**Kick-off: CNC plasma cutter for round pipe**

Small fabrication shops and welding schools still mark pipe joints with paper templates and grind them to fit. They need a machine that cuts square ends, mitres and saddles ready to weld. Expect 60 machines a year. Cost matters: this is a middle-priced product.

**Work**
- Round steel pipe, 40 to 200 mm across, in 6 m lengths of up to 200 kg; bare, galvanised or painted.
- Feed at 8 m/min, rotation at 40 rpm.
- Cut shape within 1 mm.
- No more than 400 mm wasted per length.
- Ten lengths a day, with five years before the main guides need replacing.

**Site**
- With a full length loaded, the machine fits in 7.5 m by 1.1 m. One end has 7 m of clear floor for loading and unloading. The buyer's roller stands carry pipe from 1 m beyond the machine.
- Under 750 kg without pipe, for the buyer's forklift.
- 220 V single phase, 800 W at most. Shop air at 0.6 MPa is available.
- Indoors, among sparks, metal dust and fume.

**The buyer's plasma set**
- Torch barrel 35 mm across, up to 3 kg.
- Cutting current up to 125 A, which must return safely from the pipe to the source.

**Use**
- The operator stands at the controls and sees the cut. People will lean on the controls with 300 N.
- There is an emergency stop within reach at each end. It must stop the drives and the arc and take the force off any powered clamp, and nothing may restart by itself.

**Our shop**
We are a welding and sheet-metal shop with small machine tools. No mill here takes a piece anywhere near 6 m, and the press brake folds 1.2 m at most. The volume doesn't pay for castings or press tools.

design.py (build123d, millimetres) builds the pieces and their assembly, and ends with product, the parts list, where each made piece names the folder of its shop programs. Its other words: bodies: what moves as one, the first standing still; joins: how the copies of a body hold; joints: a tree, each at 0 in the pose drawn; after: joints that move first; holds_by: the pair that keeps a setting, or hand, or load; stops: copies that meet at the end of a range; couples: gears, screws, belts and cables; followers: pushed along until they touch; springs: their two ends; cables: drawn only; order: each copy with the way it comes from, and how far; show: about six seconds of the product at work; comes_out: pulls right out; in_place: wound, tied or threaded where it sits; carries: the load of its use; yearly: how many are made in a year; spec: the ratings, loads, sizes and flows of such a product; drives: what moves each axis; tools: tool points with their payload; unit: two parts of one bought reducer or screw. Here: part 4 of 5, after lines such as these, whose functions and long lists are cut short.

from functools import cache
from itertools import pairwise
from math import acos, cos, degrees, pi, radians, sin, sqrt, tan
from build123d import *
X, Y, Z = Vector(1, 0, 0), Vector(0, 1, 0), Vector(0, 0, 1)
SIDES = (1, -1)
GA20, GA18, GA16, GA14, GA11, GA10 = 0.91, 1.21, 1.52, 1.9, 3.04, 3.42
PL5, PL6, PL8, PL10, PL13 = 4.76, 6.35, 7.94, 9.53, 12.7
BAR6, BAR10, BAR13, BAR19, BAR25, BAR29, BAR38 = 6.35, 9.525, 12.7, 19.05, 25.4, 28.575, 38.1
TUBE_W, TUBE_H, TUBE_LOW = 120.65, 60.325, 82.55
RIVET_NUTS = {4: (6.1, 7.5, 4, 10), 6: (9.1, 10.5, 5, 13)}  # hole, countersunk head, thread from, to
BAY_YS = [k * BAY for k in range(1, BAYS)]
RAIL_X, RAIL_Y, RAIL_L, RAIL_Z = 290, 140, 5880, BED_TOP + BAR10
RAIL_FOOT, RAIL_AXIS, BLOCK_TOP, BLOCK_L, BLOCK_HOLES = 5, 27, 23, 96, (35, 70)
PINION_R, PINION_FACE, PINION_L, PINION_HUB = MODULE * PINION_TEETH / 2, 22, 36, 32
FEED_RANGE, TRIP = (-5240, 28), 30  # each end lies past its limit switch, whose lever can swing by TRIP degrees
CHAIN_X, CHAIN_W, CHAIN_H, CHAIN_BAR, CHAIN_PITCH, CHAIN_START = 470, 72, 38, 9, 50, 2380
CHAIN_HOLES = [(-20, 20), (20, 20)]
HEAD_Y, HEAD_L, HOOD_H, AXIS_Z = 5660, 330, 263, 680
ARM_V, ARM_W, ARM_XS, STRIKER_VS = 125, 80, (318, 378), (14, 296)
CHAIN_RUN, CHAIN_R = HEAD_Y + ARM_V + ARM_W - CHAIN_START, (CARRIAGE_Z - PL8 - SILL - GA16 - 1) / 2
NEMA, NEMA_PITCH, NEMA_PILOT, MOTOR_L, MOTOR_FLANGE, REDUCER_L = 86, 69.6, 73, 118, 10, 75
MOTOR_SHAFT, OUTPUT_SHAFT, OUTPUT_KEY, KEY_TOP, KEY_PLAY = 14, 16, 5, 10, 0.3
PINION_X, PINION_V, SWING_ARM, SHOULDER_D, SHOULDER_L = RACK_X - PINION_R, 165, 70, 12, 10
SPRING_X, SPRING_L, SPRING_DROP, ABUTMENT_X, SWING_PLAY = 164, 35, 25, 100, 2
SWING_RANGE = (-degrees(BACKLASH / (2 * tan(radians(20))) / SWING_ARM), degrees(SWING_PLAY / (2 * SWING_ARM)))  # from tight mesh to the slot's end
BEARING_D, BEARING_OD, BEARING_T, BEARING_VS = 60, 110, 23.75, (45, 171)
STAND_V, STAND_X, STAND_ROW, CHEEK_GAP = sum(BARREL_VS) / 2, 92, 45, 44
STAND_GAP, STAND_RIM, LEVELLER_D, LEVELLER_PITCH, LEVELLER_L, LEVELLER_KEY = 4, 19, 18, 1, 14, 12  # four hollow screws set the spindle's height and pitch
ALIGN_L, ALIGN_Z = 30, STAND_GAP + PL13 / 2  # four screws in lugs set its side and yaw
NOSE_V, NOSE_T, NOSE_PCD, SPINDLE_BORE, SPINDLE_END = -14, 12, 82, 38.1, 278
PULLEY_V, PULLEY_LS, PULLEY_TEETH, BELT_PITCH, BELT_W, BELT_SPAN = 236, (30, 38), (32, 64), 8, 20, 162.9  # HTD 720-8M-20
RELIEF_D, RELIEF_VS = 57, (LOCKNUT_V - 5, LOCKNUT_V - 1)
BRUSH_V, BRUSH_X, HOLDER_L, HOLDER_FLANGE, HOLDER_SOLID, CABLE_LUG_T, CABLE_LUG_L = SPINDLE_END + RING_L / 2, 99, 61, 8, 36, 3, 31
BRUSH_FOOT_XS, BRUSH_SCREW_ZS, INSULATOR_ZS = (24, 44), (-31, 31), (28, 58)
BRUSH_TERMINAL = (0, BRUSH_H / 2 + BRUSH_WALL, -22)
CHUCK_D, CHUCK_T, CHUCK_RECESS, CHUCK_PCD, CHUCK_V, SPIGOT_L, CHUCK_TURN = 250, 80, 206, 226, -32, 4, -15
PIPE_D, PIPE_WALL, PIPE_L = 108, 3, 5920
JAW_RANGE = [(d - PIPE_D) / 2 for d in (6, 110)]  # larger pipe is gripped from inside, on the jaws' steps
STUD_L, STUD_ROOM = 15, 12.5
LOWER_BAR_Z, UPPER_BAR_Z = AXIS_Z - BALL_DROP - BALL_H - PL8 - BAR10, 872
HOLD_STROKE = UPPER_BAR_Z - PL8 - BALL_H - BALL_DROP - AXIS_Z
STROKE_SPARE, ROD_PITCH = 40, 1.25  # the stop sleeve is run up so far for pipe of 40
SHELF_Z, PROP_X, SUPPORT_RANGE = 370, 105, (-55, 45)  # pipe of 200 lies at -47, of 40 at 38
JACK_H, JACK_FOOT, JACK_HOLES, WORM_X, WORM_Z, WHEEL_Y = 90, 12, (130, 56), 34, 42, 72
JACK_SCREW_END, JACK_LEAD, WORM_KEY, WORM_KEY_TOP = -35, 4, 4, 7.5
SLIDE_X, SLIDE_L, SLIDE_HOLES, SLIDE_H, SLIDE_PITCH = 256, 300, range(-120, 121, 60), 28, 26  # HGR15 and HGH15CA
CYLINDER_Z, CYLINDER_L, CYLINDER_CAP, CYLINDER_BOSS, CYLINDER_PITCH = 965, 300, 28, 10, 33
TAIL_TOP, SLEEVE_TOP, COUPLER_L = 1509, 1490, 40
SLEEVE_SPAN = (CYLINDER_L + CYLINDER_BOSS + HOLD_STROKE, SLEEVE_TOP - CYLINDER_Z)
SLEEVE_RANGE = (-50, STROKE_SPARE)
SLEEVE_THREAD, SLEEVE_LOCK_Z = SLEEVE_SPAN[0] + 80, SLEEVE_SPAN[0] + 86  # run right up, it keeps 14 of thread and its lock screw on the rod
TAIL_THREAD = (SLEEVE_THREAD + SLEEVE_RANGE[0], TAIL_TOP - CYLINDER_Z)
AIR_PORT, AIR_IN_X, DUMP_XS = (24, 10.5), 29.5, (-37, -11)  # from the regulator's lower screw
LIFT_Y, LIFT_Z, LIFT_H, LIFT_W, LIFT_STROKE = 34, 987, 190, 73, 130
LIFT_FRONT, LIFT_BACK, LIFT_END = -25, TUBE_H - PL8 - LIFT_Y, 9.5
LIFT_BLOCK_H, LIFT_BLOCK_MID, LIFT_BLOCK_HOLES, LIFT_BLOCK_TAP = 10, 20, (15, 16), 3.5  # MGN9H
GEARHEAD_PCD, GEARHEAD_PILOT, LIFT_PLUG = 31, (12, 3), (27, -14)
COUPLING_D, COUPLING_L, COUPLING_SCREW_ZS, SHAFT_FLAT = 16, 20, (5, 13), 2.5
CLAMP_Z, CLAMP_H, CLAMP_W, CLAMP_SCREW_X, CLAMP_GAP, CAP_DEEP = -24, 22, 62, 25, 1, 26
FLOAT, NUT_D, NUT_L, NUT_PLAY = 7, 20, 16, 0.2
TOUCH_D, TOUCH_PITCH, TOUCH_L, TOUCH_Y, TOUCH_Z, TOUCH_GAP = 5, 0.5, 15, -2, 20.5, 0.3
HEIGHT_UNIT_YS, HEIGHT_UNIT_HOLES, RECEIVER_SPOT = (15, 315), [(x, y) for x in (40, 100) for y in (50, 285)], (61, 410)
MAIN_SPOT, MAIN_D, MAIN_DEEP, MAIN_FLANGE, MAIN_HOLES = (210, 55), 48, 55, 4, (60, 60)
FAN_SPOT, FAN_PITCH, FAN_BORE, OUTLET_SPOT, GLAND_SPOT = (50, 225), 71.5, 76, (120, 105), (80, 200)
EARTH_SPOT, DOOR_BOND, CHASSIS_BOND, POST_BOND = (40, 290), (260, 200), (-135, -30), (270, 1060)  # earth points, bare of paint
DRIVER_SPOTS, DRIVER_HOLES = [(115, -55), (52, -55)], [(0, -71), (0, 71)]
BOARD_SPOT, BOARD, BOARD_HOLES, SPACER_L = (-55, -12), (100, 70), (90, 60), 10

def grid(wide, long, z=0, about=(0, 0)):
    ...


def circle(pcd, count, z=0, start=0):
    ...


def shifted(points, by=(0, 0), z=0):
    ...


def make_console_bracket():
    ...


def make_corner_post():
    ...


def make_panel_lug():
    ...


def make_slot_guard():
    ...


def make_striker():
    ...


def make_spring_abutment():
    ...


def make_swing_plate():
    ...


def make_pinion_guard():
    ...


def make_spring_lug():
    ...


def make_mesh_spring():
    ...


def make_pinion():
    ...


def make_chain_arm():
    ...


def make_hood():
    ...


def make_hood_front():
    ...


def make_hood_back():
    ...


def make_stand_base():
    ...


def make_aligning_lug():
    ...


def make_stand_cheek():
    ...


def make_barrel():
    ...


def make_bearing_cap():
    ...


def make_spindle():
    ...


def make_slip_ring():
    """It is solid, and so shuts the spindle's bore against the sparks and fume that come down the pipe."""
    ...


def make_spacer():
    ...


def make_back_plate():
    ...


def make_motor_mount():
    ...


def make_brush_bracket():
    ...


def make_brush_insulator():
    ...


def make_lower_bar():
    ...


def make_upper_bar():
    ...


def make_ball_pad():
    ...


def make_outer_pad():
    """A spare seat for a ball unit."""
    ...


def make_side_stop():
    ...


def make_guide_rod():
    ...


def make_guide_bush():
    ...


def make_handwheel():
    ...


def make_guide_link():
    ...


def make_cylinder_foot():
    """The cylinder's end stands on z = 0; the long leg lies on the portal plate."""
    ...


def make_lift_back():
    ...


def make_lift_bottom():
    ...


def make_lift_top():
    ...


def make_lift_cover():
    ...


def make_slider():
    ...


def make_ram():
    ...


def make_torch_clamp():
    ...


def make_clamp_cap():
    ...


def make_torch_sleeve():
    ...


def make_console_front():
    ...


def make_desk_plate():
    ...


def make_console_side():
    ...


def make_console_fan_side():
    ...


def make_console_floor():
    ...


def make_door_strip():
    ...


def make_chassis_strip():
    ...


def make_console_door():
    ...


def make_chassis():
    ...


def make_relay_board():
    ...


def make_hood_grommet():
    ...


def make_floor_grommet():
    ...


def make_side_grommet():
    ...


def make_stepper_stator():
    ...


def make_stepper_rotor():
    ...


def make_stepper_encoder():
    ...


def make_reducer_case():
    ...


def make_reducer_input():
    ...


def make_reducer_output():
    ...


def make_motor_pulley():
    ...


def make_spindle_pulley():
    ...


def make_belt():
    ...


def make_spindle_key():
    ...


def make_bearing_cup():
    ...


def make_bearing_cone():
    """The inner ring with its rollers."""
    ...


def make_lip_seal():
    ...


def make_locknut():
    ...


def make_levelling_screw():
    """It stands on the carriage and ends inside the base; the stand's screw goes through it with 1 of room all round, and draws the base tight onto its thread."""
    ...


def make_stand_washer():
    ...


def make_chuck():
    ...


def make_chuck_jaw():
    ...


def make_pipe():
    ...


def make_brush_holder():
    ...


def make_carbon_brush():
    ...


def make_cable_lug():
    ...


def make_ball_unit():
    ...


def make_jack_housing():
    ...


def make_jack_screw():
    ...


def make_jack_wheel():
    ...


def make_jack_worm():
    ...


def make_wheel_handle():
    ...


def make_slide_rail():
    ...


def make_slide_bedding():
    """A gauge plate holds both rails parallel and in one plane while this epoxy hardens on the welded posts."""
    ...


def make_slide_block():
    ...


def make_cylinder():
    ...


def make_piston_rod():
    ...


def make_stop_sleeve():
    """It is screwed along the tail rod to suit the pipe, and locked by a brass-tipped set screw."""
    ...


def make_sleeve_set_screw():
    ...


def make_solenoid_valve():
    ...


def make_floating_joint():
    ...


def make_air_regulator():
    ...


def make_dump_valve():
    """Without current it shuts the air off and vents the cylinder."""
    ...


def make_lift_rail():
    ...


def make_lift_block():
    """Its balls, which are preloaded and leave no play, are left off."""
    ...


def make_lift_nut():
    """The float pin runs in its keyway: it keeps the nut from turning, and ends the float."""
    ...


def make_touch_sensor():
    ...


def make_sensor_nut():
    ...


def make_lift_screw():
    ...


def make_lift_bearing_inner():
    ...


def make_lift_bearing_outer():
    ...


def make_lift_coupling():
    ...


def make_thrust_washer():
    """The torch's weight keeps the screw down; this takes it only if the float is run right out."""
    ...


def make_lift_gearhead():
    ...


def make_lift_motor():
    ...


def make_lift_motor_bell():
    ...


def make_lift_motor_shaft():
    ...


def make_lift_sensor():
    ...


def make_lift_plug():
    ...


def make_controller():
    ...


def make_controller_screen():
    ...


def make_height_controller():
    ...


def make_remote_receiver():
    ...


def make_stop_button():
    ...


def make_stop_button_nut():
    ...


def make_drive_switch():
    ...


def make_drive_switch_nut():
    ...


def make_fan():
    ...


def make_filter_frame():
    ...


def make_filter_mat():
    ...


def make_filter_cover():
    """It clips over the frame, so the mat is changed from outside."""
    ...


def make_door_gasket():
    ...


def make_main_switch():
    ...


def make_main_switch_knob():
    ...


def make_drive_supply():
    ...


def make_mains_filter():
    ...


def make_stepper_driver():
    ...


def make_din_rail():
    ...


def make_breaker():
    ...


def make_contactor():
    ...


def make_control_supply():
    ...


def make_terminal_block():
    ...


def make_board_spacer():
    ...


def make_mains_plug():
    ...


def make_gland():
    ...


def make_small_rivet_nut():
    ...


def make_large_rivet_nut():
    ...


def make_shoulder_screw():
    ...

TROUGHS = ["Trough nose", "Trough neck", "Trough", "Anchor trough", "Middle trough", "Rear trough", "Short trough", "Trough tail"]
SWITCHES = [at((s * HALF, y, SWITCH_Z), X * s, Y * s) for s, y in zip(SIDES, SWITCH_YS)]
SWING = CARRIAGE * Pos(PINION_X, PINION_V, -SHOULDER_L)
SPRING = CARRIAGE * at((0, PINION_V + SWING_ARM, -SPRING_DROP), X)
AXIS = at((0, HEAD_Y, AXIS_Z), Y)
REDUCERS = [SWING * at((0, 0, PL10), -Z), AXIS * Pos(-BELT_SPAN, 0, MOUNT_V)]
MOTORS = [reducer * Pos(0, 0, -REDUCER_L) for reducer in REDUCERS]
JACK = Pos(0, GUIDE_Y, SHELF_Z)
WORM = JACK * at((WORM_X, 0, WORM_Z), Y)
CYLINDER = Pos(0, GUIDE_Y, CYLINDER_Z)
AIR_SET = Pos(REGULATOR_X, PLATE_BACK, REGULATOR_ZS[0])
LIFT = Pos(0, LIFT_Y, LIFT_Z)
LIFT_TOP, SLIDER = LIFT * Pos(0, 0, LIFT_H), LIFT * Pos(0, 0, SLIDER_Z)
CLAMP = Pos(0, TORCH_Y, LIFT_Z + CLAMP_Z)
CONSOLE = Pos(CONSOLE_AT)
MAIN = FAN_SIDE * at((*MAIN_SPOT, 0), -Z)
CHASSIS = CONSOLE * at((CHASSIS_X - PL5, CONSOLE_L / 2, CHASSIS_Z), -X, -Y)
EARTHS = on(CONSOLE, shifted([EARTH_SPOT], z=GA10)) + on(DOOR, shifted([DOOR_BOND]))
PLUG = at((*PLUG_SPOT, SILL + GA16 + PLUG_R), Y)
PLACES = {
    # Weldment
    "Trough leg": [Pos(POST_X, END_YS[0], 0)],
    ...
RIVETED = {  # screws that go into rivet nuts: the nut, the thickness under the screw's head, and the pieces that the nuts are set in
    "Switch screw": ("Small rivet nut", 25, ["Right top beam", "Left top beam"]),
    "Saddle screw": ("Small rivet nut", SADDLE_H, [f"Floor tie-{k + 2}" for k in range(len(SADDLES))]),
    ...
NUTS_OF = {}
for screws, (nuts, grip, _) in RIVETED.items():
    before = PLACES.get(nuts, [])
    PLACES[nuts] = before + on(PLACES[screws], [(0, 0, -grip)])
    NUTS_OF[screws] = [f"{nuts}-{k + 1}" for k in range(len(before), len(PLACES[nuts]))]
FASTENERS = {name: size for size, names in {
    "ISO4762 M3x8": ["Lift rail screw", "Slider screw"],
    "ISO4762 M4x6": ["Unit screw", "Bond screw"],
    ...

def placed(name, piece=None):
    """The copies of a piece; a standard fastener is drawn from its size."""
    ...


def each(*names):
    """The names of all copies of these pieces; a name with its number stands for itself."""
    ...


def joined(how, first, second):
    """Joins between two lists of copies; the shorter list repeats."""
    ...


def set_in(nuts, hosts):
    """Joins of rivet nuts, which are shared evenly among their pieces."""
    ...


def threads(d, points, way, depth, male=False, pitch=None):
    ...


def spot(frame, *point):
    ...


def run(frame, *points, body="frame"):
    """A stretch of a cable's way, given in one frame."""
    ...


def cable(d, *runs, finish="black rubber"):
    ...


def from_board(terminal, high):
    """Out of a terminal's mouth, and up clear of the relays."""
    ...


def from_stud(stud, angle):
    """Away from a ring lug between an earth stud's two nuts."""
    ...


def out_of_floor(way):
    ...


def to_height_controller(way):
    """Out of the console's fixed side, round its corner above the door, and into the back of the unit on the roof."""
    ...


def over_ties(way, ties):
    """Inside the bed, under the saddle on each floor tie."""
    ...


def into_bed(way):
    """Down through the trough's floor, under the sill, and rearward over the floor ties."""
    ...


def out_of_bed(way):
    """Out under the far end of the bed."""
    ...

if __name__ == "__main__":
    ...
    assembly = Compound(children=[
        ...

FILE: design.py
        *placed("Corner post", make_corner_post()),  # Corner post
        *placed("Panel lug", make_panel_lug()),  # Panel lug
        *placed("Slot guard", make_slot_guard()),  # Slot guard
        *placed("Striker", make_striker()),  # Striker
        *placed("Spring abutment", make_spring_abutment()),  # Spring abutment
        *placed("Spring lug", make_spring_lug()),  # Spring lug
        *placed("Spring screw"),  # Spring screw
        *placed("Spring nut"),  # Spring nut
        *placed("Spring washer"),  # Spring washer
        *placed("Mesh spring", make_mesh_spring()),  # Mesh spring
        *placed("Swing plate", make_swing_plate()),  # Swing plate
        *placed("Pinion guard", make_pinion_guard()),  # Pinion guard
        *placed("Shoulder screw", make_shoulder_screw()),  # Shoulder screw
        *placed("Reducer case", make_reducer_case()),  # Reducer case
        *placed("Reducer input", make_reducer_input()),  # Reducer input
        *placed("Reducer output", make_reducer_output()),  # Reducer output
        *placed("Feed reducer screw"),  # Feed reducer screw
        *placed("Turn reducer screw"),  # Turn reducer screw
        *placed("Stepper stator", make_stepper_stator()),  # Stepper stator
        *placed("Stepper rotor", make_stepper_rotor()),  # Stepper rotor
        *placed("Stepper encoder", make_stepper_encoder()),  # Stepper encoder
        *placed("Stepper screw"),  # Stepper screw
        *placed("Pinion", make_pinion()),  # Pinion
        *placed("Motor pulley", make_motor_pulley()),  # Motor pulley
        *placed("Hub set screw"),  # Hub set screw
        *placed("Chain arm", make_chain_arm()),  # Chain arm
        *placed("Arm screw"),  # Arm screw
        *placed("Chain screw"),  # Chain screw
        *placed("Hood", make_hood()),  # Hood
        *placed("Hood front", make_hood_front()),  # Hood front
        *placed("Hood back", make_hood_back()),  # Hood back
        *placed("Hood screw"),  # Hood screw
        *placed("Hood grommet", make_hood_grommet()),  # Hood grommet
        *placed("Stand base", make_stand_base()),  # Stand base
        *placed("Stand cheek", make_stand_cheek()),  # Stand cheek
        *placed("Stand screw"),  # Stand screw
        *placed("Stand washer", make_stand_washer()),  # Stand washer
        *placed("Levelling screw", make_levelling_screw()),  # Levelling screw
        *placed("Aligning lug", make_aligning_lug()),  # Aligning lug
        *placed("Aligning nut"),  # Aligning nut
        *placed("Aligning screw"),  # Aligning screw
        *placed("Barrel", make_barrel()),  # Barrel
        *placed("Bearing cup", make_bearing_cup()),  # Bearing cup
        *placed("Bearing cone", make_bearing_cone()),  # Bearing cone
        *placed("Bearing cap", make_bearing_cap()),  # Bearing cap
        *placed("Lip seal", make_lip_seal()),  # Lip seal
        *placed("Cap screw"),  # Cap screw
        *placed("Spindle", make_spindle()),  # Spindle
        *placed("Spacer", make_spacer()),  # Spacer
        *placed("Spindle key", make_spindle_key()),  # Spindle key
        *placed("Spindle pulley", make_spindle_pulley()),  # Spindle pulley
        *placed("Locknut", make_locknut()),  # Locknut
        *placed("Slip ring", make_slip_ring()),  # Slip ring
        *placed("Ring screw"),  # Ring screw
        *placed("Back plate", make_back_plate()),  # Back plate
        *placed("Nose screw"),  # Nose screw
        *placed("Chuck", make_chuck()),  # Chuck
        *placed("Chuck jaw", make_chuck_jaw()),  # Chuck jaw
        *placed("Chuck screw"),  # Chuck screw
        *placed("Pipe", make_pipe()),  # Pipe
        *placed("Motor mount", make_motor_mount()),  # Motor mount
        *placed("Mount washer"),  # Mount washer
        *placed("Mount screw"),  # Mount screw
        *placed("Belt", make_belt()),  # Belt
        *placed("Brush bracket", make_brush_bracket()),  # Brush bracket
        *placed("Brush foot screw"),  # Brush foot screw
        *placed("Brush holder", make_brush_holder()),  # Brush holder
        *placed("Carbon brush", make_carbon_brush()),  # Carbon brush
        *placed("Brush screw"),  # Brush screw
        *placed("Brush insulator", make_brush_insulator()),  # Brush insulator
        *placed("Insulator screw"),  # Insulator screw
        *placed("Cable lug", make_cable_lug()),  # Cable lug
        *placed("Terminal screw"),  # Terminal screw
        *placed("Jack housing", make_jack_housing()),  # Jack housing
        *placed("Jack screw", make_jack_screw()),  # Jack screw
        *placed("Jack wheel", make_jack_wheel()),  # Jack wheel
        *placed("Jack worm", make_jack_worm()),  # Jack worm
        *placed("Jack foot screw"),  # Jack foot screw
        *placed("Handwheel", make_handwheel()),  # Handwheel
        *placed("Wheel handle", make_wheel_handle()),  # Wheel handle
        *placed("Wheel set screw"),  # Wheel set screw
        *placed("Guide bush", make_guide_bush()),  # Guide bush
        *placed("Bush screw"),  # Bush screw
        *placed("Guide rod", make_guide_rod()),  # Guide rod
        *placed("Lower bar", make_lower_bar()),  # Lower bar
        *placed("Bar screw"),  # Bar screw
        *placed("Ball pad", make_ball_pad()),  # Ball pad
        *placed("Pad screw"),  # Pad screw
        *placed("Ball unit", make_ball_unit()),  # Ball unit
        *placed("Side stop", make_side_stop()),  # Side stop
        *placed("Side stop screw"),  # Side stop screw
        *placed("Upper bar", make_upper_bar()),  # Upper bar
        *placed("Outer pad", make_outer_pad()),  # Outer pad
        *placed("Outer pad screw"),  # Outer pad screw
        *placed("Slide bedding", make_slide_bedding()),  # Slide bedding
        *placed("Slide rail", make_slide_rail()),  # Slide rail
        *placed("Slide rail screw"),  # Slide rail screw
        *placed("Slide block", make_slide_block()),  # Slide block
        *placed("Guide link", make_guide_link()),  # Guide link
        *placed("Link screw"),  # Link screw
        *placed("Link foot screw"),  # Link foot screw
        *placed("Floating joint", make_floating_joint()),  # Floating joint
        *placed("Cylinder", make_cylinder()),  # Cylinder
        *placed("Piston rod", make_piston_rod()),  # Piston rod
        *placed("Stop sleeve", make_stop_sleeve()),  # Stop sleeve
        *placed("Sleeve set screw", make_sleeve_set_screw()),  # Sleeve set screw
        *placed("Solenoid valve", make_solenoid_valve()),  # Solenoid valve
        *placed("Cylinder foot", make_cylinder_foot()),  # Cylinder foot
        *placed("Foot screw"),  # Foot screw
        *placed("Cylinder screw"),  # Cylinder screw
        *placed("Air regulator", make_air_regulator()),  # Air regulator
        *placed("Dump valve", make_dump_valve()),  # Dump valve
        *placed("Regulator screw"),  # Regulator screw
        *placed("Lift back", make_lift_back()),  # Lift back
        *placed("Lift mount washer"),  # Lift mount washer
        *placed("Lift mount screw"),  # Lift mount screw
        *placed("Lift bottom", make_lift_bottom()),  # Lift bottom
        *placed("Lift top", make_lift_top()),  # Lift top
        *placed("Lift end screw"),  # Lift end screw
        *placed("Lift rail", make_lift_rail()),  # Lift rail
        *placed("Lift rail screw"),  # Lift rail screw
        *placed("Lift block", make_lift_block()),  # Lift block
        *placed("Lift bearing outer", make_lift_bearing_outer()),  # Lift bearing outer
        *placed("Lift bearing inner", make_lift_bearing_inner()),  # Lift bearing inner
        *placed("Lift screw", make_lift_screw()),  # Lift screw
        *placed("Lift coupling", make_lift_coupling()),  # Lift coupling
        *placed("Thrust washer", make_thrust_washer()),  # Thrust washer
        *placed("Coupling screw"),  # Coupling screw
        *placed("Lift gearhead", make_lift_gearhead()),  # Lift gearhead
        *placed("Lift motor", make_lift_motor()),  # Lift motor
        *placed("Lift motor bell", make_lift_motor_bell()),  # Lift motor bell
        *placed("Lift motor shaft", make_lift_motor_shaft()),  # Lift motor shaft
        *placed("Gearhead screw"),  # Gearhead screw
        *placed("Lift plug", make_lift_plug()),  # Lift plug
        *placed("Lift sensor", make_lift_sensor()),  # Lift sensor
        *placed("Sensor screw"),  # Sensor screw
        *placed("Lift cover", make_lift_cover()),  # Lift cover
        *placed("Cover screw"),  # Cover screw
        *placed("Slider", make_slider()),  # Slider
        *placed("Lift nut", make_lift_nut()),  # Lift nut
        *placed("Slider screw"),  # Slider screw
        *placed("Float pin"),  # Float pin
        *placed("Touch sensor", make_touch_sensor()),  # Touch sensor
        *placed("Sensor nut", make_sensor_nut()),  # Sensor nut
        *placed("Ram", make_ram()),  # Ram
        *placed("Ram screw"),  # Ram screw
        *placed("Torch clamp", make_torch_clamp()),  # Torch clamp
        *placed("Clamp cap", make_clamp_cap()),  # Clamp cap
        *placed("Torch sleeve", make_torch_sleeve()),  # Torch sleeve
        *placed("Clamp screw"),  # Clamp screw
        *placed("Clamp stud"),  # Clamp stud
        *placed("Clamp nut"),  # Clamp nut
        *placed("Console bracket", make_console_bracket()),  # Console bracket
        *placed("Gusset screw"),  # Gusset screw
        *placed("Inner gusset screw"),  # Inner gusset screw
        *placed("Console screw"),  # Console screw
        *placed("Console floor", make_console_floor()),  # Console floor
        *placed("Console front", make_console_front()),  # Console front
        *placed("Console side", make_console_side()),  # Console side
        *placed("Console fan side", make_console_fan_side()),  # Console fan side
        *placed("Door strip", make_door_strip()),  # Door strip
        *placed("Chassis strip", make_chassis_strip()),  # Chassis strip
        *placed("Console door", make_console_door()),  # Console door
        *placed("Door screw"),  # Door screw
        *placed("Door gasket", make_door_gasket()),  # Door gasket
        *placed("Side grommet", make_side_grommet()),  # Side grommet
        *placed("Main switch", make_main_switch()),  # Main switch
        *placed("Main switch knob", make_main_switch_knob()),  # Main switch knob
        *placed("Main switch screw"),  # Main switch screw
        *placed("Floor grommet", make_floor_grommet()),  # Floor grommet
        *placed("Gland", make_gland()),  # Gland
        *placed("Mains plug", make_mains_plug()),  # Mains plug
        *placed("Earth screw"),  # Earth screw
        *placed("Earth nut"),  # Earth nut
        *placed("Earth locknut"),  # Earth locknut
        *placed("Bond screw"),  # Bond screw
        *placed("Controller", make_controller()),  # Controller
        *placed("Controller screen", make_controller_screen()),  # Controller screen
        *placed("Controller screw"),  # Controller screw
        *placed("Height controller", make_height_controller()),  # Height controller
        *placed("Roof screw"),  # Roof screw
        *placed("Remote receiver", make_remote_receiver()),  # Remote receiver
        *placed("Desk plate", make_desk_plate()),  # Desk plate
        *placed("Desk screw"),  # Desk screw
        *placed("Desk stud"),  # Desk stud
        *placed("Stop button", make_stop_button()),  # Stop button
        *placed("Stop button nut", make_stop_button_nut()),  # Stop button nut
        *placed("Drive switch", make_drive_switch()),  # Drive switch
        *placed("Drive switch nut", make_drive_switch_nut()),  # Drive switch nut
        *placed("Fan", make_fan()),  # Fan
        *placed("Fan screw"),  # Fan screw
        *placed("Filter frame", make_filter_frame()),  # Filter frame
        *placed("Filter mat", make_filter_mat()),  # Filter mat
        *placed("Filter cover", make_filter_cover()),  # Filter cover
        *placed("Outlet screw"),  # Outlet screw
        *placed("Chassis", make_chassis()),  # Chassis
        *placed("Chassis screw"),  # Chassis screw
        *placed("Drive supply", make_drive_supply()),  # Drive supply
        *placed("Mains filter", make_mains_filter()),  # Mains filter
        *placed("Stepper driver", make_stepper_driver()),  # Stepper driver
        *placed("DIN rail", make_din_rail()),  # DIN rail
        *placed("Unit screw"),  # Unit screw
        *placed("Breaker", make_breaker()),  # Breaker
        *placed("Contactor", make_contactor()),  # Contactor
        *placed("Control supply", make_control_supply()),  # Control supply
        *placed("Terminal block", make_terminal_block()),  # Terminal block
        *placed("Relay board", make_relay_board()),  # Relay board
        *placed("Board spacer", make_board_spacer()),  # Board spacer
        *placed("Board screw"),  # Board screw
        *placed("Small rivet nut", make_small_rivet_nut()),  # Small rivet nut
        *placed("Large rivet nut", make_large_rivet_nut()),  # Large rivet nut
    ])

GREY, BLUE, CREAM, BLACK = "#434d50 paint", "#74b0e2 paint", "#d6d6cc paint", "#1e1f22 paint"
S235, DC01, C45, ALLOY = "mild steel S235", "steel DC01", "steel C45", "aluminium 6061-T6"
MADE = {
    (S235, GREY): ["Trough leg", "Leg", "Tube cap", "Upper cross member", "Lower cross member", "Right sill", "Left sill", "Upright", "Floor tie", "Deck tie", "Right top beam",
                   "Left top beam", "Stub leg", "Foot plate", "Rail seat", "Rack seat", "Buffer block", "Panel strip", "Right post", "Left post", "Portal plate", "Bracket pad", "Shelf prop", "Jack shelf",
                   "Stand base", "Stand cheek", "Barrel", "Motor mount", "Chain arm", "Lower bar", "Upper bar", "Cylinder foot", "Stop post"],
    (S235, BLACK): ["Carriage plate", "Corner post", "Panel lug", "Slot guard", "Striker", "Spring abutment", "Aligning lug", "Swing plate", "Spring lug"],
    (S235, "zinc steel"): ["Ball pad", "Outer pad", "Guide link", "Brush bracket", "Ram"],
    (DC01, BLUE): ["Side panel", "End panel", "Front deck", "Deck", "Rear deck", "Trough bracket", "Hood", "Hood front", "Hood back", "Console front",
                   "Console side", "Console fan side", "Console floor", "Console door"],
    (S235, BLUE): ["Door strip", "Chassis strip"],
    ("structural steel S355", BLUE): ["Console bracket"],
    ("aluminium 5052-H32", "aluminium"): ["Chassis"],
    (DC01, CREAM): [*TROUGHS, "Splice plate"],
    (DC01, "#c4ccd6 paint"): ["Desk plate"],
    (DC01, BLACK): ["Lift cover", "Pinion guard"],
    (DC01, "zinc steel"): ["Side stop"],
    ("galvanised steel DX51D", "zinc steel"): ["Panel shim"],
    (C45, "blackened steel"): ["Spindle", "Bearing cap", "Back plate", "Pinion"],
    (C45, "steel"): ["Spacer"],
    (C45, "chrome"): ["Guide rod"],
    (ALLOY, "black anodised aluminium"): ["Lift back", "Lift bottom", "Lift top", "Slider"],
    (ALLOY, "anodised aluminium"): ["Torch clamp", "Clamp cap", "Handwheel"],
    ("phosphor bronze", "bronze"): ["Guide bush", "Slip ring"],
    ("phenolic laminate", "#b9b4a6 plastic"): ["Torch sleeve", "Brush insulator"],
    ("spring steel", "blackened steel"): ["Mesh spring"],
    ("FR4", "green plastic"): ["Relay board"],
}

HERE = [(0, 0, 0)]
STEPPER = "closed-loop stepper motor NEMA 34, 86 x 118, 8.5 N m, 48 V 6 A, with 1000-line encoder"
REDUCER = "planetary reducer NEMA 34, 5:1, 50 N m, keyed 16 mm shaft"
WORM_JACK = "worm gearbox jack 10 kN, 6:1, self-locking lead screw Tr22 x 4"
AIR_CYLINDER = "air cylinder 32 x 200, stroke set by a threaded sleeve, with 5/2 solenoid valve 24 V 3 W and exhaust throttles"
AIR_UNIT = "air filter regulator G1/4, 0.7 MPa, with bracket and 3/2 soft-start dump solenoid valve 24 V 3 W"
GEAR_MOTOR = "DC gear motor 37 mm, 24 V 25 W, 1000 rpm, 0.2 N m"
LEAD_SCREW = "lead screw Tr12 x 2 with machined ends and keyed bronze nut"
LIFT_GUIDE = "miniature linear guide MGN9 x 170 with preloaded block MGN9H"
SCROLL_CHUCK = "three-jaw scroll chuck K11-250"
LIMIT_SWITCH = "roller-lever limit switch with spring return, 5 degrees to trip, 250 V 5 A"
CNC = "CNC cutting controller, 7 inch, 24 V 15 W"
STOP_BUTTON = "latching emergency stop button 22 mm, NC, 250 V 6 A"
TOGGLE = "momentary toggle switch 12 mm, 250 V 6 A"
MAIN_SWITCH = "two-pole rotary main switch 230 V 20 A, padlockable, IP65"
FAN_FILTER = "fan filter 80 with mat and clip-on cover"
ROLLER_BEARING = "tapered roller bearing 30212"
EARTH_BRUSH = "sprung copper-graphite earthing brush 20 x 40, 150 A, in its holder with M8 terminal"
DRAG_CHAIN = "drag chain 25 x 60, R135, 4 m, with separators and steel end brackets"
DARK, PALE = "black plastic", "light grey plastic"
BOUGHT = {  # what it is sold as, material, finish, grams, threads
    "Rail": ("supported round linear rail SBR20 x 5880", "steel", "polished steel", 19630),
    "Rail bedding": ("epoxy bedding compound, 0.85 litre", "resin", GREY, 1330),
    "Slide bedding": ("epoxy bedding compound, 10 ml", "resin", GREY, 14),
    "Rail block": ("long open linear ball bushing block SBR20LUU", "aluminium", "aluminium", 400, threads(6, grid(*BLOCK_HOLES, BLOCK_TOP), -Z, 12)),
    "Rack": ("gear rack module 2, 20 x 20, hardened teeth, a matched run of six lengths", "steel", "steel", 15000),
    "Levelling foot": ("levelling foot M16 x 60", "steel", "zinc steel", 320, threads(16, [(0, 0, 22)], Z, 58, True)),
    "Buffer": ("rubber buffer 20 x 15 with M6 stud", "rubber", "black rubber", 14, threads(6, HERE, -Z, 12, True)),
    "Limit switch": (LIMIT_SWITCH, "zinc", "#3f86c4 paint", 120),
    "Limit lever": (LIMIT_SWITCH, "steel", "blackened steel", 40),
    "Stop box": ("emergency stop button in a box, NC, 250 V 6 A", "PC", "#c8281e plastic", 140),
    "Chain run": (DRAG_CHAIN, "PA6", DARK, 4000, threads(6, shifted(CHAIN_HOLES), Z, CHAIN_BAR)),
    "Chain bend": (DRAG_CHAIN, "PA6", DARK, 600, threads(6, shifted(CHAIN_HOLES, (0, -ARM_W), CHAIN_R), -Z, CHAIN_BAR)),
    "Hood grommet": ("split cable entry grommet 40, five ways", "rubber", "black rubber", 9),
    "Floor grommet": ("split cable entry grommet 56, seven ways", "rubber", "black rubber", 20),
    "Side grommet": ("split cable entry grommet 25, four ways", "rubber", "black rubber", 4),
    "Trough grommet": ("split cable entry grommet 40, three ways", "rubber", "black rubber", 9),
    "Cable saddle": ("screw-on cable saddle, four ways", "PA6", DARK, 16),
    "Shoulder screw": ("shoulder screw ISO 7379 12 x 10, M10, with locking patch", "steel", "blackened steel", 32, threads(10, [(0, 0, -SHOULDER_L)], -Z, 16, True)),
    **{name: (f"knurled countersunk rivet nut M{d}", "steel", "zinc steel", grams, threads(d, [(0, 0, -plain)], -Z, length - plain))
       for name, grams, (d, (_, _, plain, length)) in zip(("Small rivet nut", "Large rivet nut"), (1.2, 3.5), RIVET_NUTS.items())},
    "Stepper stator": (STEPPER, "steel", BLACK, 2700),
    "Stepper rotor": (STEPPER, "steel", "steel", 1150),
    "Stepper encoder": (STEPPER, "ABS", DARK, 120),
    "Reducer case": (REDUCER, "aluminium", "aluminium", 1500, threads(6, grid(NEMA_PITCH, NEMA_PITCH), -Z, 13) + threads(6, grid(NEMA_PITCH, NEMA_PITCH, -REDUCER_L), Z, 13)),
    "Reducer input": (REDUCER, "steel", "steel", 150),
    "Reducer output": (REDUCER, "steel", "steel", 500),
    "Motor pulley": ("timing pulley HTD 32-8M-20, bore 16 with keyway", "steel", "blackened steel", 850, threads(5, [(KEY_TOP, 0, PULLEY_LS[0] - 3.5)], X, 8)),
    "Spindle pulley": ("timing pulley HTD 64-8M-20, bore 60 with 18 mm keyway", "steel", "blackened steel", 3450),
    "Belt": ("timing belt HTD 720-8M-20", "rubber", "black rubber", 85),
    "Spindle key": ("parallel key DIN 6885 A 18 x 11 x 32", "steel", "steel", 44),
    "Bearing cup": (ROLLER_BEARING, "steel", "steel", 330),
    "Bearing cone": (ROLLER_BEARING, "steel", "steel", 570),
    "Lip seal": ("radial shaft seal 70 x 90 x 10 NBR", "rubber NBR", "black rubber", 40),
    "Locknut": ("self-locking bearing nut M60 x 2", "steel", "steel", 170, threads(BEARING_D, HERE, Z, 11, pitch=2)),
    "Levelling screw": ("hollow levelling screw M18 x 1 x 14 with through hexagon socket, for an M10 screw", "steel", "zinc steel", 13, threads(LEVELLER_D, HERE, Z, LEVELLER_L, True, LEVELLER_PITCH)),
    "Stand washer": ("hardened heavy washer DIN 6340, 10.5 x 28 x 4", "steel", "blackened steel", 16),
    "Chuck": (SCROLL_CHUCK, "cast iron", "steel", 23500, threads(12, circle(CHUCK_PCD, 3, start=60), -Z, 22)),
    "Chuck jaw": (SCROLL_CHUCK, "steel", "blackened steel", 850),
    "Pipe": ("galvanised steel pipe 108 x 3", "steel", "zinc steel", 46000),
    "Brush holder": (EARTH_BRUSH, "brass", "brass", 440, threads(5, [(0, z, 0) for z in BRUSH_SCREW_ZS], -Z, HOLDER_FLANGE) + threads(8, [BRUSH_TERMINAL], -Y, 16)),
    "Carbon brush": (EARTH_BRUSH, "copper", "copper", 120),
    "Cable lug": ("tubular cable lug 25 mm2, M8", "copper", "copper", 14),
    "Ball unit": ("ball transfer unit 19 mm with M8 stud, 1.5 kN", "steel", "polished steel", 130, threads(8, HERE, -Z, STUD_L, True)),
    "Jack housing": (WORM_JACK, "cast iron", "#8b9594 paint", 4200),
    "Jack screw": (WORM_JACK, "steel", "blackened steel", 680, threads(8, [(0, 0, LOWER_BAR_Z - SHELF_Z)], -Z, 16)),
    "Jack wheel": (WORM_JACK, "bronze", "bronze", 200),
    "Jack worm": (WORM_JACK, "steel", "steel", 230),
    "Wheel handle": ("revolving handle 16 x 38, M6", "steel", DARK, 25, threads(6, HERE, -Z, 10, True)),
    "Slide rail": ("linear guide HGR15 x 300 with block HGH15CA", "steel", "steel", 435),
    "Slide block": ("linear guide HGR15 x 300 with block HGH15CA", "steel", "steel", 180, threads(4, [(x, SLIDE_H, z) for x, z, _ in grid(SLIDE_PITCH, SLIDE_PITCH)], -Y, 6)),
    "Cylinder": (AIR_CYLINDER, "aluminium", "aluminium", 850, threads(6, grid(CYLINDER_PITCH, CYLINDER_PITCH), Z, 14) + threads(6, grid(CYLINDER_PITCH, CYLINDER_PITCH, CYLINDER_L), -Z, 14)),
    "Piston rod": (AIR_CYLINDER, "steel", "chrome", 540, threads(10, [(0, 0, UPPER_BAR_Z + BAR10 + COUPLER_L - CYLINDER_Z)], -Z, 14, True, ROD_PITCH)
                   + threads(10, [(0, 0, TAIL_THREAD[0])], Z, TAIL_THREAD[1] - TAIL_THREAD[0], True, ROD_PITCH)),
    "Stop sleeve": (AIR_CYLINDER, "steel", BLACK, 260, threads(10, [(0, 0, SLEEVE_THREAD)], Z, SLEEVE_SPAN[1] + 6 - SLEEVE_THREAD, pitch=ROD_PITCH) + threads(5, [(0, 5, SLEEVE_LOCK_Z)], Y, 6)),
    "Sleeve set screw": ("set screw M5 x 6 with brass tip", "steel", "blackened steel", 0.7, threads(5, HERE, -Z, 6, True)),
    "Solenoid valve": (AIR_CYLINDER, "aluminium", DARK, 120),
    "Floating joint": ("floating joint M10 x 1.25", "steel", "blackened steel", 100, threads(10, HERE, -Z, STUD_L, True, 1.25) + threads(10, [(0, 0, COUPLER_L)], -Z, 16, pitch=1.25)),
    "Air regulator": (AIR_UNIT, "aluminium", "aluminium", 220),
    "Dump valve": (AIR_UNIT, "aluminium", DARK, 140),
    "Lift rail": (LIFT_GUIDE, "steel", "steel", 65),
    "Lift block": (LIFT_GUIDE, "steel", "steel", 26, threads(3, [(x, LIFT_BLOCK_H, z) for x, z, _ in grid(*LIFT_BLOCK_HOLES)], -Y, LIFT_BLOCK_TAP)),
    "Lift screw": (LEAD_SCREW, "steel", "steel", 125),
    "Lift nut": (LEAD_SCREW, "bronze", "bronze", 30),
    "Thrust washer": ("self-lubricating thrust washer 6 x 16 x 1", "bronze", "bronze", 1.5),
    "Lift coupling": ("rigid coupling 6 x 6, 16 x 20", "aluminium", "aluminium", 9, threads(3, [(0, -3, z) for z in COUPLING_SCREW_ZS], -Y, 5)),
    "Lift gearhead": (GEAR_MOTOR, "steel", "polished steel", 140, threads(3, circle(GEARHEAD_PCD, 4, start=45), Z, 8)),
    "Lift motor": (GEAR_MOTOR, "steel", BLACK, 210),
    "Lift motor bell": (GEAR_MOTOR, "aluminium", "aluminium", 12),
    "Lift motor shaft": (GEAR_MOTOR, "steel", "steel", 20),
    "Lift plug": ("keyed circular connector GX12, 7 pins", "brass", "chrome", 14, threads(12, HERE, -Z, 8, True, 1)),
    "Lift sensor": ("flat inductive limit sensor 24 V, 2.5 mm", "PBT", DARK, 6),
    "Touch sensor": ("short inductive sensor M5 x 0.5, 24 V, 1 mm on all metals", "stainless steel 304", "steel", 3, threads(TOUCH_D, HERE, Z, TOUCH_L, True, TOUCH_PITCH)),
    "Sensor nut": ("lock nut M5 x 0.5", "brass", "chrome", 0.5, threads(TOUCH_D, HERE, Z, 2.5, pitch=TOUCH_PITCH)),
    "Controller": (CNC, "aluminium", "#9aa1a8 paint", 1900),
    "Controller screen": (CNC, "glass", "#eef4f6 plastic", 120),
    "Height controller": ("arc-voltage torch height controller with lift motor driver, 24 V 45 W", "steel", BLACK, 1800, threads(4, shifted(HEIGHT_UNIT_HOLES), Z, 8)),
    "Stop button": (STOP_BUTTON, "PA6", "#c8281e plastic", 55, threads(22, HERE, -Z, 14, True, 1)),
    "Stop button nut": ("ring nut M22 x 1", "PA6", DARK, 3, threads(22, HERE, Z, 6, pitch=1)),
    "Drive switch": (TOGGLE, "brass", "chrome", 25, threads(12, [(0, 0, -GA16)], Z, 9 + GA16, True, 0.75)),
    "Drive switch nut": ("panel nut M12 x 0.75", "brass", "chrome", 2, threads(12, HERE, Z, 2.5, pitch=0.75)),
    "Fan": ("fan 80 x 25, 24 V 2 W", "PBT", DARK, 75, threads(4, grid(FAN_PITCH, FAN_PITCH), Z, 25)),
    "Filter frame": (FAN_FILTER, "ABS", DARK, 11),
    "Filter mat": (FAN_FILTER, "foam", PALE, 2),
    "Filter cover": (FAN_FILTER, "ABS", DARK, 11),
    "Door gasket": ("self-adhesive EPDM foam tape 20 x 3", "foam", "black rubber", 12),
    "Main switch": (MAIN_SWITCH, "PA6", "#e6c120 plastic", 130),
    "Main switch knob": (MAIN_SWITCH, "PA6", "#c8281e plastic", 20),
    "Remote receiver": ("receiver of the CNC's radio remote control, 24 V 1 W, with adhesive pad", "ABS", "#e8e8ee plastic", 30),
    "Drive supply": ("enclosed power supply 220 V to 48 V 12.5 A, 600 W", "aluminium", "aluminium", 1100),
    "Mains plug": ("earthed mains plug 250 V 10 A, moulded on its 3 x 1 mm2 cord", "PVC", DARK, 45),
    "Mains filter": ("mains filter 250 V 10 A", "steel", "zinc steel", 150),
    "Stepper driver": ("closed-loop stepper driver 48 V, 8 A peak, with keyed plugs", "aluminium", BLACK, 580),
    "DIN rail": ("DIN rail 35 x 7.5 x 168", "steel", "zinc steel", 60),
    "Breaker": ("two-pole circuit breaker C10, 230 V", "PA6", PALE, 210),
    "Contactor": ("four-pole contactor 230 V 25 A, coil 24 V 3 W", "PA6", PALE, 200),
    "Control supply": ("DIN power supply 220 V to 24 V 4 A, 96 W", "PC", PALE, 380),
    "Terminal block": ("DIN terminal blocks 2.5 mm2, set of five with earth", "PA6", PALE, 50),
    "Board spacer": ("hexagon spacer M3 x 10, male and female", "brass", "brass", 2, threads(3, HERE, -Z, 6, True) + threads(3, [(0, 0, SPACER_L)], -Z, 7)),
}

PIECES = {name: {"folder": name.lower().replace(" ", "_"), "material": material, "finish": finish} for (material, finish), names in MADE.items() for name in names}
PIECES |= {name: dict(zip(("bought", "material", "finish", "grams", "threads"), facts)) for name, facts in BOUGHT.items()}
PIECES |= {name: {"bought": size, "finish": "zinc steel" if name.startswith(("Clamp", "Cover", "Earth", "Bond")) else "blackened steel"} for name, size in FASTENERS.items()}
PIECES |= {"Lift bearing outer": {"bought": "BEARING 626"}, "Lift bearing inner": {"bought": "BEARING 626"}, "Gland": {"bought": "GLAND M16"}}
PIECES["Pipe"]["prop"] = True
PIECES["Console floor"]["threads"] = threads(16, shifted([GLAND_SPOT]), Z, GA10, pitch=1.5)
PIECES["Spring abutment"]["threads"] = threads(8, [(0, 0, -SPRING_DROP)], X, BAR13)
PIECES["Aligning lug"]["threads"] = threads(8, [(0, 0, ALIGN_Z)], X, BAR13)
PIECES["Torch clamp"]["threads"] = threads(5, [(s * CLAMP_SCREW_X, CLAMP_GAP / 2, CLAMP_H / 2) for s in SIDES], Y, 12)
PIECES["Spindle"]["threads"] = threads(BEARING_D, [(0, 0, RELIEF_VS[1])], Z, SPINDLE_END - RELIEF_VS[1], True, 2)

LEGS, SILLS, BEAMS, POSTS = ["Trough leg", "Leg"], ["Right sill", "Left sill"], ["Right top beam", "Left top beam"], ["Right post", "Left post"]
FRONT_LEGS, CONSOLE_SIDES = each(*LEGS)[:2], ["Console side", "Console fan side"]
FEED_MOTOR, TURN_MOTOR = ([f"Stepper {part}-{k}" for part in ("stator", "rotor", "encoder")] for k in (1, 2))
FEED_REDUCER, TURN_REDUCER = ([f"Reducer {part}-{k}" for part in ("case", "input", "output")] for k in (1, 2))
FLOOR_EARTH, DOOR_EARTH = ([f"Earth {part}-{k}" for part in ("screw", "nut", "locknut")] for k in (1, 2))
JACK_TURNS = 6 * 360 / JACK_LEAD  # degrees of the handwheel for a millimetre
SLEEVE_TURNS = [360 * v / ROD_PITCH for v in SLEEVE_RANGE]
JAWS = list(zip(("jaw 1", "jaw 2", "jaw 3"), each("Chuck jaw"), PLACES["Chuck jaw"]))
EMPTY = {"loading": -PIPE_L}
APPROACH, OVERRUN, PIERCE_H = 100, 4, 4  # of the lift: down to the pipe, on until the touch sensor has switched, and the nozzle's height over the pipe

LEVERS = list(zip(("front trip", "rear trip"), each("Limit lever")))
GROUND = Location()

# Ways of the cables outside: two conduits and three loose leads hang from the console, the thin conduit to the front limit switch and the others into the trough
THICK_CONDUIT = out_of_floor("thick") + run(GROUND, (256, 170, 1112), (290, 145, 1084), (335, 120, 1074), (368, 100, 1020), (368, 100, 900), (360, 100, 620), (358, 85, 420),
                                            (362, 52, 320), (395, 26, 268), (440, 20, 232), (490, 70, 214), (506, 170, 213), (488, 310, 213), (442, 470, 213), (437, 640, 213),
                                            (474, 920, 213), (483, 1100, 213), (452, 1550, 213), (466, 1950, 214), (CHAIN_X, CHAIN_START - 90, 220), (CHAIN_X, CHAIN_START + 20, 220))
THIN_CONDUIT = out_of_floor("thin") + run(GROUND, (279, 176, 1116), (302, 165, 1098), (335, 148, 1090), (362, 128, 1030), (360, 122, 900), (352, 122, 620), (352, 118, 420),
                                          (356, 140, 320), (358, 200, 285), (358, 255, 320), (356, 275, 385), (354, 292, 420), (353, 326, 430))
CORD = run(PLUG, (0, 0, 0), (0, 0, -50)) + run(GROUND, (424, 810, 228), (412, 650, 274), (390, 450, 370), (393, 362, 465), (391, 375, 590), (380, 372, 700), (385, 270, 835),
                                               (380, 190, 980), (350, 190, 1040), (280, 260, 1045), (220, 310, 1070), (207, 320, 1112)) + run(CONSOLE, (*GLAND_SPOT, 6))
PLASMA_WAY = out_of_floor("plasma") + run(GROUND, (280, 198, 1106), (338, 190, 1099), (372, 180, 1070), (388, 180, 980), (393, 262, 835), (398, 366, 710), (407, 420, 580),
                                          (411, 500, 465), (414, 720, 395), (418, 1100, 312), (426, 1450, 225), (429, 1700, 209), (429, 1980, 210), (429, 2075, 226),
                                          (429, 2110, 225)) + into_bed("plasma") + out_of_bed("plasma")
REAR_WAY = out_of_floor("rear") + run(GROUND, (292, 190, 1108), (338, 175, 1100), (366, 168, 1065), (374, 165, 980), (377, 262, 835), (389, 380, 710), (398, 425, 580),
                                      (401, 485, 455), (406, 680, 355), (414, 1000, 288), (418, 1350, 225), (418, 1650, 209), (421, 1990, 210), (423, 2085, 226),
                                      (423, 2120, 225)) + into_bed("rear")
UNDER_BED = run(GROUND, (100, 5500, 165), (-100, 5760, 112), (-250, 5800, 106), (-332, 5800, 108), (-350, 5800, 150), (-350, 5800, 300))
# Shop air comes in under the far end, along the floor ties and up the back of the right post
AIR_WAY = (over_ties("air", BAY_YS) + out_of_bed("air"))[::-1] + run(GROUND, (200, 420, 198), (200, 260, 230), (200, 215, 335), (202, 185, 382), (205, 110, 388), (208, 74, 430),
                                                                    (228, 68, 472), (280, 68, 474), (306, 66, 520), (306, 66, 930), (292, 68, 990), (230, 78, 1002),
                                                                    (175, 94, 1008), (146, 96, 1035), (142, 96, 1074)) + run(AIR_SET, (AIR_IN_X, *AIR_PORT))
BEHIND_PLATE = [(72, 150, 1118), (110, 163, 1099), (175, 166, 1098), (225, 182, 1106)]
VALVE_WAY = run(Pos(4, 7, 0), *BEHIND_PLATE[1:]) + out_of_floor("valve")[::-1] + run(CHASSIS, (80, -170, 20), (30, -160, 24), (12, -130, 16), (10, -75, 14))
OVER_CHASSIS = run(CONSOLE, (165, 170, 335), (158, 170, 354), (125, 172, 360), (80, 180, 355), (48, 215, 330))
LIFT_LEAD = run(LIFT, (*LIFT_PLUG, LIFT_H + 10), (*LIFT_PLUG, LIFT_H - 8))
OVER_SLIDER = LIFT_LEAD + run(LIFT, (23, -10, 178.8), (15, -2, 178.8), (11, 8, 178.8), (10, 15, 178.5))
FEED_U, TURN_U = (u - 12 for u, _ in DRIVER_SPOTS)  # the drivers' rows of plugs

product = {
    "name": "CNC pipe cutting machine",
    "yearly": 60,
    "pieces": PIECES,
    "bodies": {
        "frame": each("Trough leg"),
        "carriage": each("Carriage plate", "Rail block", "Block screw", "Corner post", "Panel lug", "Slot guard", "Striker", "Spring abutment", "Spring screw", "Spring nut", "Spring washer",
                         "Mesh spring", "Shoulder screw", "Chain arm", "Arm screw", "Chain bend", "Chain screw", "Hood", "Hood front", "Hood back", "Hood screw", "Hood grommet", "Stand base",
                         "Stand cheek", "Stand screw", "Stand washer", "Levelling screw", "Aligning lug", "Aligning nut", "Aligning screw",
                         "Barrel", "Bearing cup", "Bearing cap", "Lip seal", "Cap screw", "Motor mount", "Mount washer", "Mount screw",
                         "Reducer case-2", "Stepper stator-2", "Stepper encoder-2", "Turn reducer screw", *each("Stepper screw")[4:], "Belt", "Brush bracket", "Brush foot screw",
                         "Brush holder", "Carbon brush", "Brush screw", "Brush insulator", "Insulator screw", "Cable lug", "Terminal screw"),
        "swing": each("Swing plate", "Spring lug", "Pinion guard", "Reducer case-1", "Stepper stator-1", "Stepper encoder-1", "Feed reducer screw", *each("Stepper screw")[:4]),
        "pinion": each("Pinion", "Reducer output-1", "Hub set screw-1"),
        "feed rotor": ["Stepper rotor-1", "Reducer input-1"],
        "spindle": each("Spindle", "Bearing cone", "Spacer", "Spindle key", "Spindle pulley", "Locknut", "Slip ring", "Ring screw", "Back plate", "Nose screw", "Chuck", "Chuck screw"),
        **{name: [jaw] for name, jaw, _ in JAWS},
        "pipe": each("Pipe"),
        "pulley": each("Motor pulley", "Reducer output-2", "Hub set screw-2"),
        "turn rotor": ["Stepper rotor-2", "Reducer input-2"],
        "lift nut": each("Lift nut"),
        "torch": each("Slider", "Lift block", "Slider screw", "Touch sensor", "Sensor nut", "Float pin", "Ram", "Ram screw", "Torch clamp", "Clamp cap", "Torch sleeve", "Clamp screw", "Clamp stud", "Clamp nut"),
        "lift screw": each("Lift screw", "Lift bearing inner", "Lift coupling", "Thrust washer", "Coupling screw", "Lift motor shaft"),
        "hold-down": each("Upper bar", "Ball pad-2", *each("Pad screw")[2:], *each("Ball unit")[2:], "Outer pad", "Outer pad screw", "Slide block", "Guide link", "Link screw",
                          "Link foot screw", "Floating joint", "Piston rod"),
        "stop sleeve": each("Stop sleeve", "Sleeve set screw"),
        "support": each("Lower bar", "Jack screw", "Guide rod", "Bar screw", "Ball pad-1", *each("Pad screw")[:2], *each("Ball unit")[:2], "Side stop", "Side stop screw"),
        "jack wheel": each("Jack wheel"),
        **{name: [lever] for name, lever in LEVERS},
        "handwheel": each("Handwheel", "Jack worm", "Wheel handle", "Wheel set screw"),
        "main switch": each("Main switch knob"),
    },
    "joins": [  # the welds are MIG fillets; seats, plate and console are stitched
        *joined("weld", each("Tube cap")[:8], LEGS),
        *joined("weld", each("Tube cap")[8:], POSTS),
        *(j for members in ("Upper cross member", "Lower cross member") for j in joined("weld", sorted(2 * each(members)), LEGS)),
        *(j for long in (SILLS, BEAMS) for other in (LEGS, "Upright") for j in joined("weld", long, other)),
        *(j for sill in SILLS for j in joined("weld", "Floor tie", sill)),
        *(j for beam in BEAMS for j in joined("weld", "Deck tie", beam)),
        *joined("weld", "Stub leg", SILLS),
        *joined("weld", "Foot plate", "Stub leg"),
        *joined("weld", "Rail seat", BEAMS),
        *joined("weld", ["Rack seat", "Buffer block-1"], "Right top beam"),
        *joined("weld", "Buffer block-2", "Tube cap-7"),
        *joined("weld", "Panel strip", [*FRONT_LEGS, "Leg-3", "Leg-2"]),
        *joined("weld", POSTS, ["Tube cap-5", "Tube cap-6"]),
        *joined("weld", "Portal plate", POSTS),
        *joined("weld", "Bracket pad", "Portal plate"),
        *joined("weld", "Jack shelf", [*FRONT_LEGS, "Shelf prop"]),
        *joined("weld", "Shelf prop", "Floor tie-1"),
        *joined("weld", "Stop post", "Leg-3"),
        *joined("weld", ["Corner post", "Panel lug", "Slot guard", "Striker", "Spring abutment", "Aligning lug"], "Carriage plate"),
        *joined("weld", "Spring lug", "Swing plate"),
        *joined("weld", "Stand cheek", "Stand base"),
        *joined("weld", "Stand cheek", "Barrel"),
        *(j for piece in ("Console front", "Console floor", "Chassis strip") for j in joined("weld", piece, CONSOLE_SIDES)),
        *joined("weld", "Door strip", ["Console floor", "Console front"]),
        *joined("weld", "Console floor", "Console front"),
        *joined("glue", "Rail bedding", "Rail seat"),
        *joined("glue", "Slide bedding", POSTS),
        *joined("press", "Bearing cup", "Barrel"),
        *joined("press", "Bearing cone-1", "Spindle"),
        *joined("press", "Lip seal", "Bearing cap"),
        *joined("press", "Float pin", "Ram"),
        *joined("press", "Lift bearing outer", "Lift bottom"),
        *joined("press", "Lift bearing inner", "Lift screw"),
        *(j for screws, (_, _, hosts) in RIVETED.items() for j in set_in(NUTS_OF[screws], each(*hosts))),
        *joined("snap", ["Breaker", "Contactor", "Control supply", "Terminal block"], "DIN rail"),
        *joined("snap", ["Hood grommet", "Floor grommet", "Side grommet", "Trough grommet"], ["Hood", "Console floor", "Console fan side", "Anchor trough"]),
        *joined("snap", "Filter cover", "Filter frame"),
        *joined("rests", "Mains plug", "Trough"),
        *joined("glue", ["Door gasket", "Remote receiver"], ["Console door", "Height controller"]),  # both are self-adhesive
    ],
    "joints": [
        {"name": "feed", "type": "slide", "on": "frame", "moves": "carriage", "at": [RAIL_X, HEAD_Y + HEAD_L / 2, RAIL_Z + RAIL_AXIS], "axis": Y, "range": FEED_RANGE},
        {"name": "rotation", "type": "hinge", "on": "carriage", "moves": "spindle", "at": spot(AXIS, 0, 0, STAND_V), "axis": Y},
        {"name": "lift", "type": "slide", "on": "frame", "moves": "lift nut", "at": SLIDER.position, "axis": Z, "range": [-LIFT_STROKE, 0]},
        {"name": "float", "type": "slide", "on": "lift nut", "moves": "torch", "at": spot(SLIDER, 0, 0, FLOAT + NUT_L / 2), "axis": Z, "range": [0, FLOAT],
         "after": {"lift": -APPROACH}, "holds_by": "load"},
        {"name": "hold-down", "type": "slide", "on": "frame", "moves": "hold-down", "at": CYLINDER.position, "axis": Z, "range": [-HOLD_STROKE - STROKE_SPARE, 0],
         "after": EMPTY | {"stroke": SLEEVE_TURNS[1]}},
        {"name": "stroke", "type": "screw", "on": "hold-down", "moves": "stop sleeve", "at": spot(CYLINDER, 0, 0, SLEEVE_THREAD), "axis": Z, "pitch": ROD_PITCH, "range": SLEEVE_TURNS,
         "holds_by": ["Sleeve set screw-1", "Piston rod-1"]},
        {"name": "support", "type": "slide", "on": "frame", "moves": "support", "at": JACK.position, "axis": Z, "range": SUPPORT_RANGE, "after": EMPTY},
        {"name": "handwheel", "type": "hinge", "on": "frame", "moves": "handwheel", "at": WORM.position, "axis": Y, "range": [v * JACK_TURNS for v in SUPPORT_RANGE],
         "holds_by": ["Jack worm-1", "Jack housing-1"], "after": EMPTY},
        {"name": "loading", "type": "slide", "on": "spindle", "moves": "pipe", "at": spot(AXIS, 0, 0, CHUCK_V - CHUCK_T), "axis": Y, "range": [-PIPE_L, 0], "comes_out": True,
         "after": {name: JAW_RANGE[1] for name, _, _ in JAWS}},  # shut, the jaws grip the pipe, which is drawn only touching them
        *({"name": name, "type": "slide", "on": "spindle", "moves": name, "at": spot(place, 40, 0, 10), "axis": place.x_axis.direction, "range": JAW_RANGE,
           "holds_by": [jaw, "Chuck-1"], "after": EMPTY} for name, jaw, place in JAWS),  # the key and the chuck's scroll move all three as one
        {"name": "jack wheel", "type": "hinge", "on": "frame", "moves": "jack wheel", "at": spot(JACK, 0, 0, WORM_Z), "axis": Z},
        {"name": "swing", "type": "hinge", "on": "carriage", "moves": "swing", "at": spot(SWING, PINION_R, -SWING_ARM, PL10 / 2), "axis": Z, "range": SWING_RANGE},
        {"name": "pinion", "type": "hinge", "on": "swing", "moves": "pinion", "at": REDUCERS[0].position, "axis": Z},
        {"name": "feed rotor", "type": "hinge", "on": "swing", "moves": "feed rotor", "at": MOTORS[0].position, "axis": Z},
        {"name": "pulley", "type": "hinge", "on": "carriage", "moves": "pulley", "at": REDUCERS[1].position, "axis": Y},
        {"name": "turn rotor", "type": "hinge", "on": "carriage", "moves": "turn rotor", "at": MOTORS[1].position, "axis": Y},
        {"name": "lift screw", "type": "hinge", "on": "frame", "moves": "lift screw", "at": spot(LIFT, 0, 0, LIFT_END), "axis": Z},
        {"name": "main switch", "type": "hinge", "on": "frame", "moves": "main switch", "at": MAIN.position, "axis": Y, "range": [0, 90], "holds_by": ["Main switch knob-1", "Main switch-1"]},
        *({"name": name, "type": "hinge", "on": "frame", "moves": name, "at": spot(switch, 0, 0, 20), "axis": switch.z_axis.direction, "range": [0, TRIP]}
          for (name, _), switch in zip(LEVERS, SWITCHES)),
    ],
    "followers": [{"joint": name, "between": [lever, "Carriage plate-1"], "toward": -1} for name, lever in LEVERS],
    "couples": [
        {"follows": "pinion", "drive": "feed", "ratio": -1 / radians(PINION_R), "between": ["Pinion-1", "Rack-1"]},
        {"follows": "feed rotor", "drive": "pinion", "ratio": 5, "between": ["Reducer input-1", "Reducer output-1"], "unit": True},
        {"follows": "pulley", "drive": "rotation", "between": ["Motor pulley-1", "Spindle pulley-1"], "belt": "Belt-1"},
        {"follows": "turn rotor", "drive": "pulley", "ratio": 5, "between": ["Reducer input-2", "Reducer output-2"], "unit": True},
        {"follows": "lift screw", "drive": "lift", "ratio": -360 / 2, "between": ["Lift screw-1", "Lift nut-1"], "unit": True},
        {"follows": "jack wheel", "drive": "handwheel", "ratio": -1 / 6, "between": ["Jack wheel-1", "Jack worm-1"], "unit": True},
        {"follows": "support", "drive": "jack wheel", "ratio": -JACK_LEAD / 360, "between": ["Jack screw-1", "Jack wheel-1"], "unit": True},
    ],
    "stops": [
        *({"joint": "support", "at": end, "between": ["Jack screw-1", "Jack housing-1"]} for end in SUPPORT_RANGE),
        {"joint": "hold-down", "at": 0, "between": ["Piston rod-1", "Cylinder-1"]},
        {"joint": "hold-down", "at": -HOLD_STROKE - STROKE_SPARE, "between": ["Stop sleeve-1", "Cylinder-1"]},
        {"joint": "float", "at": 0, "between": ["Slider-1", "Lift nut-1"]},
        {"joint": "float", "at": FLOAT, "between": ["Float pin-1", "Lift nut-1"]},
    ],
    "springs": [{"copy": "Mesh spring-1", "from": ["carriage", spot(SPRING, 0, 0, SPRING_X - SPRING_L)], "to": ["swing", spot(SPRING, 0, 0, SPRING_X)]}],
    "drives": [
        {"joint": "feed", "by": FEED_MOTOR[:2], "rated": 400, "peak": 1000, "speed": 133},
        {"joint": "rotation", "by": TURN_MOTOR[:2], "rated": 40, "peak": 65, "speed": 240},
        {"joint": "lift", "by": ["Lift gearhead-1", "Lift motor shaft-1"], "rated": 150, "peak": 300, "speed": 33},
        {"joint": "hold-down", "by": ["Cylinder-1", "Piston rod-1"], "rated": 300, "peak": 480, "speed": 100},
    ],
    "tools": [
        {"on": "Chuck-1", "at": spot(AXIS, 0, 0, CHUCK_V - CHUCK_T), "payload_kg": 200},
        {"on": "Torch clamp-1", "at": CLAMP.position, "payload_kg": 3},
    ],
    # Rails
    #   220 V, 4 A: cord, gland, main switch, breaker, filter; on to the control supply, and through the contactor to the drive supply.
    #   Earth: the cord to the floor's stud, and from there to chassis, door and portal.
    #   48 V, 12.5 A: drive supply to both stepper drivers, 6 A each at their peak.
    #   24 V, 4 A: control supply, terminals; controller and remote receiver 0.7 A, relay board with fan, two valves and contactor coil 0.55 A,
    #     and through the contactor's other two poles the height controller with the lift motor, 1.9 A.
    #   Cutting return, 125 A: pipe, chuck, spindle, slip ring, brush, and a work lead of 25 mm2 to the user's plasma source.
    # Loads
    #   feed and rotation motors and their encoders: a driver each, through the thick conduit and the drag chain, where the work lead has a lane of its own
    #   lift motor, its two limit sensors and the touch sensor: height controller, through the plug on the lift
    #   front limit switch: controller input, through the thin conduit; rear limit switch and rear stop button: along the trough and inside the bed
    #   hold-down toggle and remote receiver: controller inputs
    #   solenoid valve, dump valve, fan and arc start: the relay board; divided arc voltage: from the same lead to the height controller
    #   both stop buttons lie in series with a self-holding relay, which feeds the contactor's coil, the dump valve, the valve relay and the arc relay; a toggle resets it
    #   a stop so cuts all three motors and the arc, and vents the hold-down, whose bar then bears only with its own weight and lifts by hand
    # Cores that share a sheath or a conduit are drawn along the same way
    "cables": [
        cable(18, THICK_CONDUIT),
        cable(15, THIN_CONDUIT),
        # Mains and earth
        cable(7, CORD, run(CONSOLE, (90, 208, 22), (125, 226, 14), (165, 236, 22), (200, 250, 40)), run(MAIN, (0, 12, -MAIN_DEEP))),
        cable(6, run(MAIN, (-14, -4, -MAIN_DEEP)), run(CONSOLE, (186, 258, 52), (160, 254, 26), (126, 262, 13), (100, 276, 17), (95, 284, 39))),
        *(
            cable(3, *way, finish="#8fb52a plastic")
            for way in (
                [CORD, run(CONSOLE, (78, 214, 24), (60, 234, 20), (44, 260, 12)), from_stud(EARTHS[0], 270)[::-1]],
                [from_stud(EARTHS[0], 60), run(CHASSIS, (-142, -168, 70), (-146, -110, 30), (-142, -55, 14), (*CHASSIS_BOND, 3))],
                [from_stud(EARTHS[0], 130), run(CONSOLE, (25, 305, 32), (14, 305, 120), (8, 266, 165)), from_stud(EARTHS[1], 270)[::-1]],
                [from_stud(EARTHS[0], 0), run(CONSOLE, (80, 300, 10), (135, 285, 12), (160, 200, 14), (168, 70, 22), (150, 44, 22)), out_of_floor("earth"),
                 run(GROUND, (268, 140, 1116), (270, 85, 1080), (POST_BOND[0], TUBE_H + 3, POST_BOND[1]))],
            )
        ),
        cable(6, run(CHASSIS, (-117, -68, 30), (-122, 0, 26), (-130, 50, 17), (-130, 69, 15))),
        cable(6, run(CHASSIS, (-110, 131, 18), (-108, 152, 32), (-100, 140, 56), (-92, 90, 60), (-90, -35, 56), (-90, -68, 38))),
        cable(6, run(CHASSIS, (-130, 131, 18), (-126, 155, 36), (-112, 145, 66), (-95, 80, 72), (-60, -30, 72), (-54, -63, 68))),
        cable(6, run(CHASSIS, (-72, -68, 48), (-72, -35, 54), (-68, 15, 48), (-66, 42.5, 34))),
        # 48 V and 24 V
        *(cable(5, run(CHASSIS, (u, 42.5, 35), (u, 27, 54), (u, 21, 86), (u, 0, 95))) for u in (FEED_U, TURN_U)),
        cable(4, run(CHASSIS, (-28, -63, 66), (-22, -50, 56), (-15, -60, 30), (-15, -80, 22))),
        cable(4, from_board("supply", 26), run(CHASSIS, (-9, -68, 18), (-8, -80, 16))),
        cable(4, run(CHASSIS, (-12, -136, 20), (-12, -165, 16), (-12, -173, -6), (-12, -158, -34), (-12, -26, -45))),
        cable(4, run(CHASSIS, (-17, -136, 14), (-24, -163, 14), (-60, -166, 16), (-70, -148, 20))),
        cable(4, run(CHASSIS, (-66, -68, 38), (-62, -52, 46), (-50, -10, 84), (-40, 45, 100)), to_height_controller("supply")),
        cable(3, from_board("fan", 40), run(CHASSIS, (-105, 46, 46), (-126, 56, 38), (-140.6, 58, 35.5))),
        # Stop circuit
        cable(3, from_board("coil", 26), run(CHASSIS, (-80, -68, 28))),
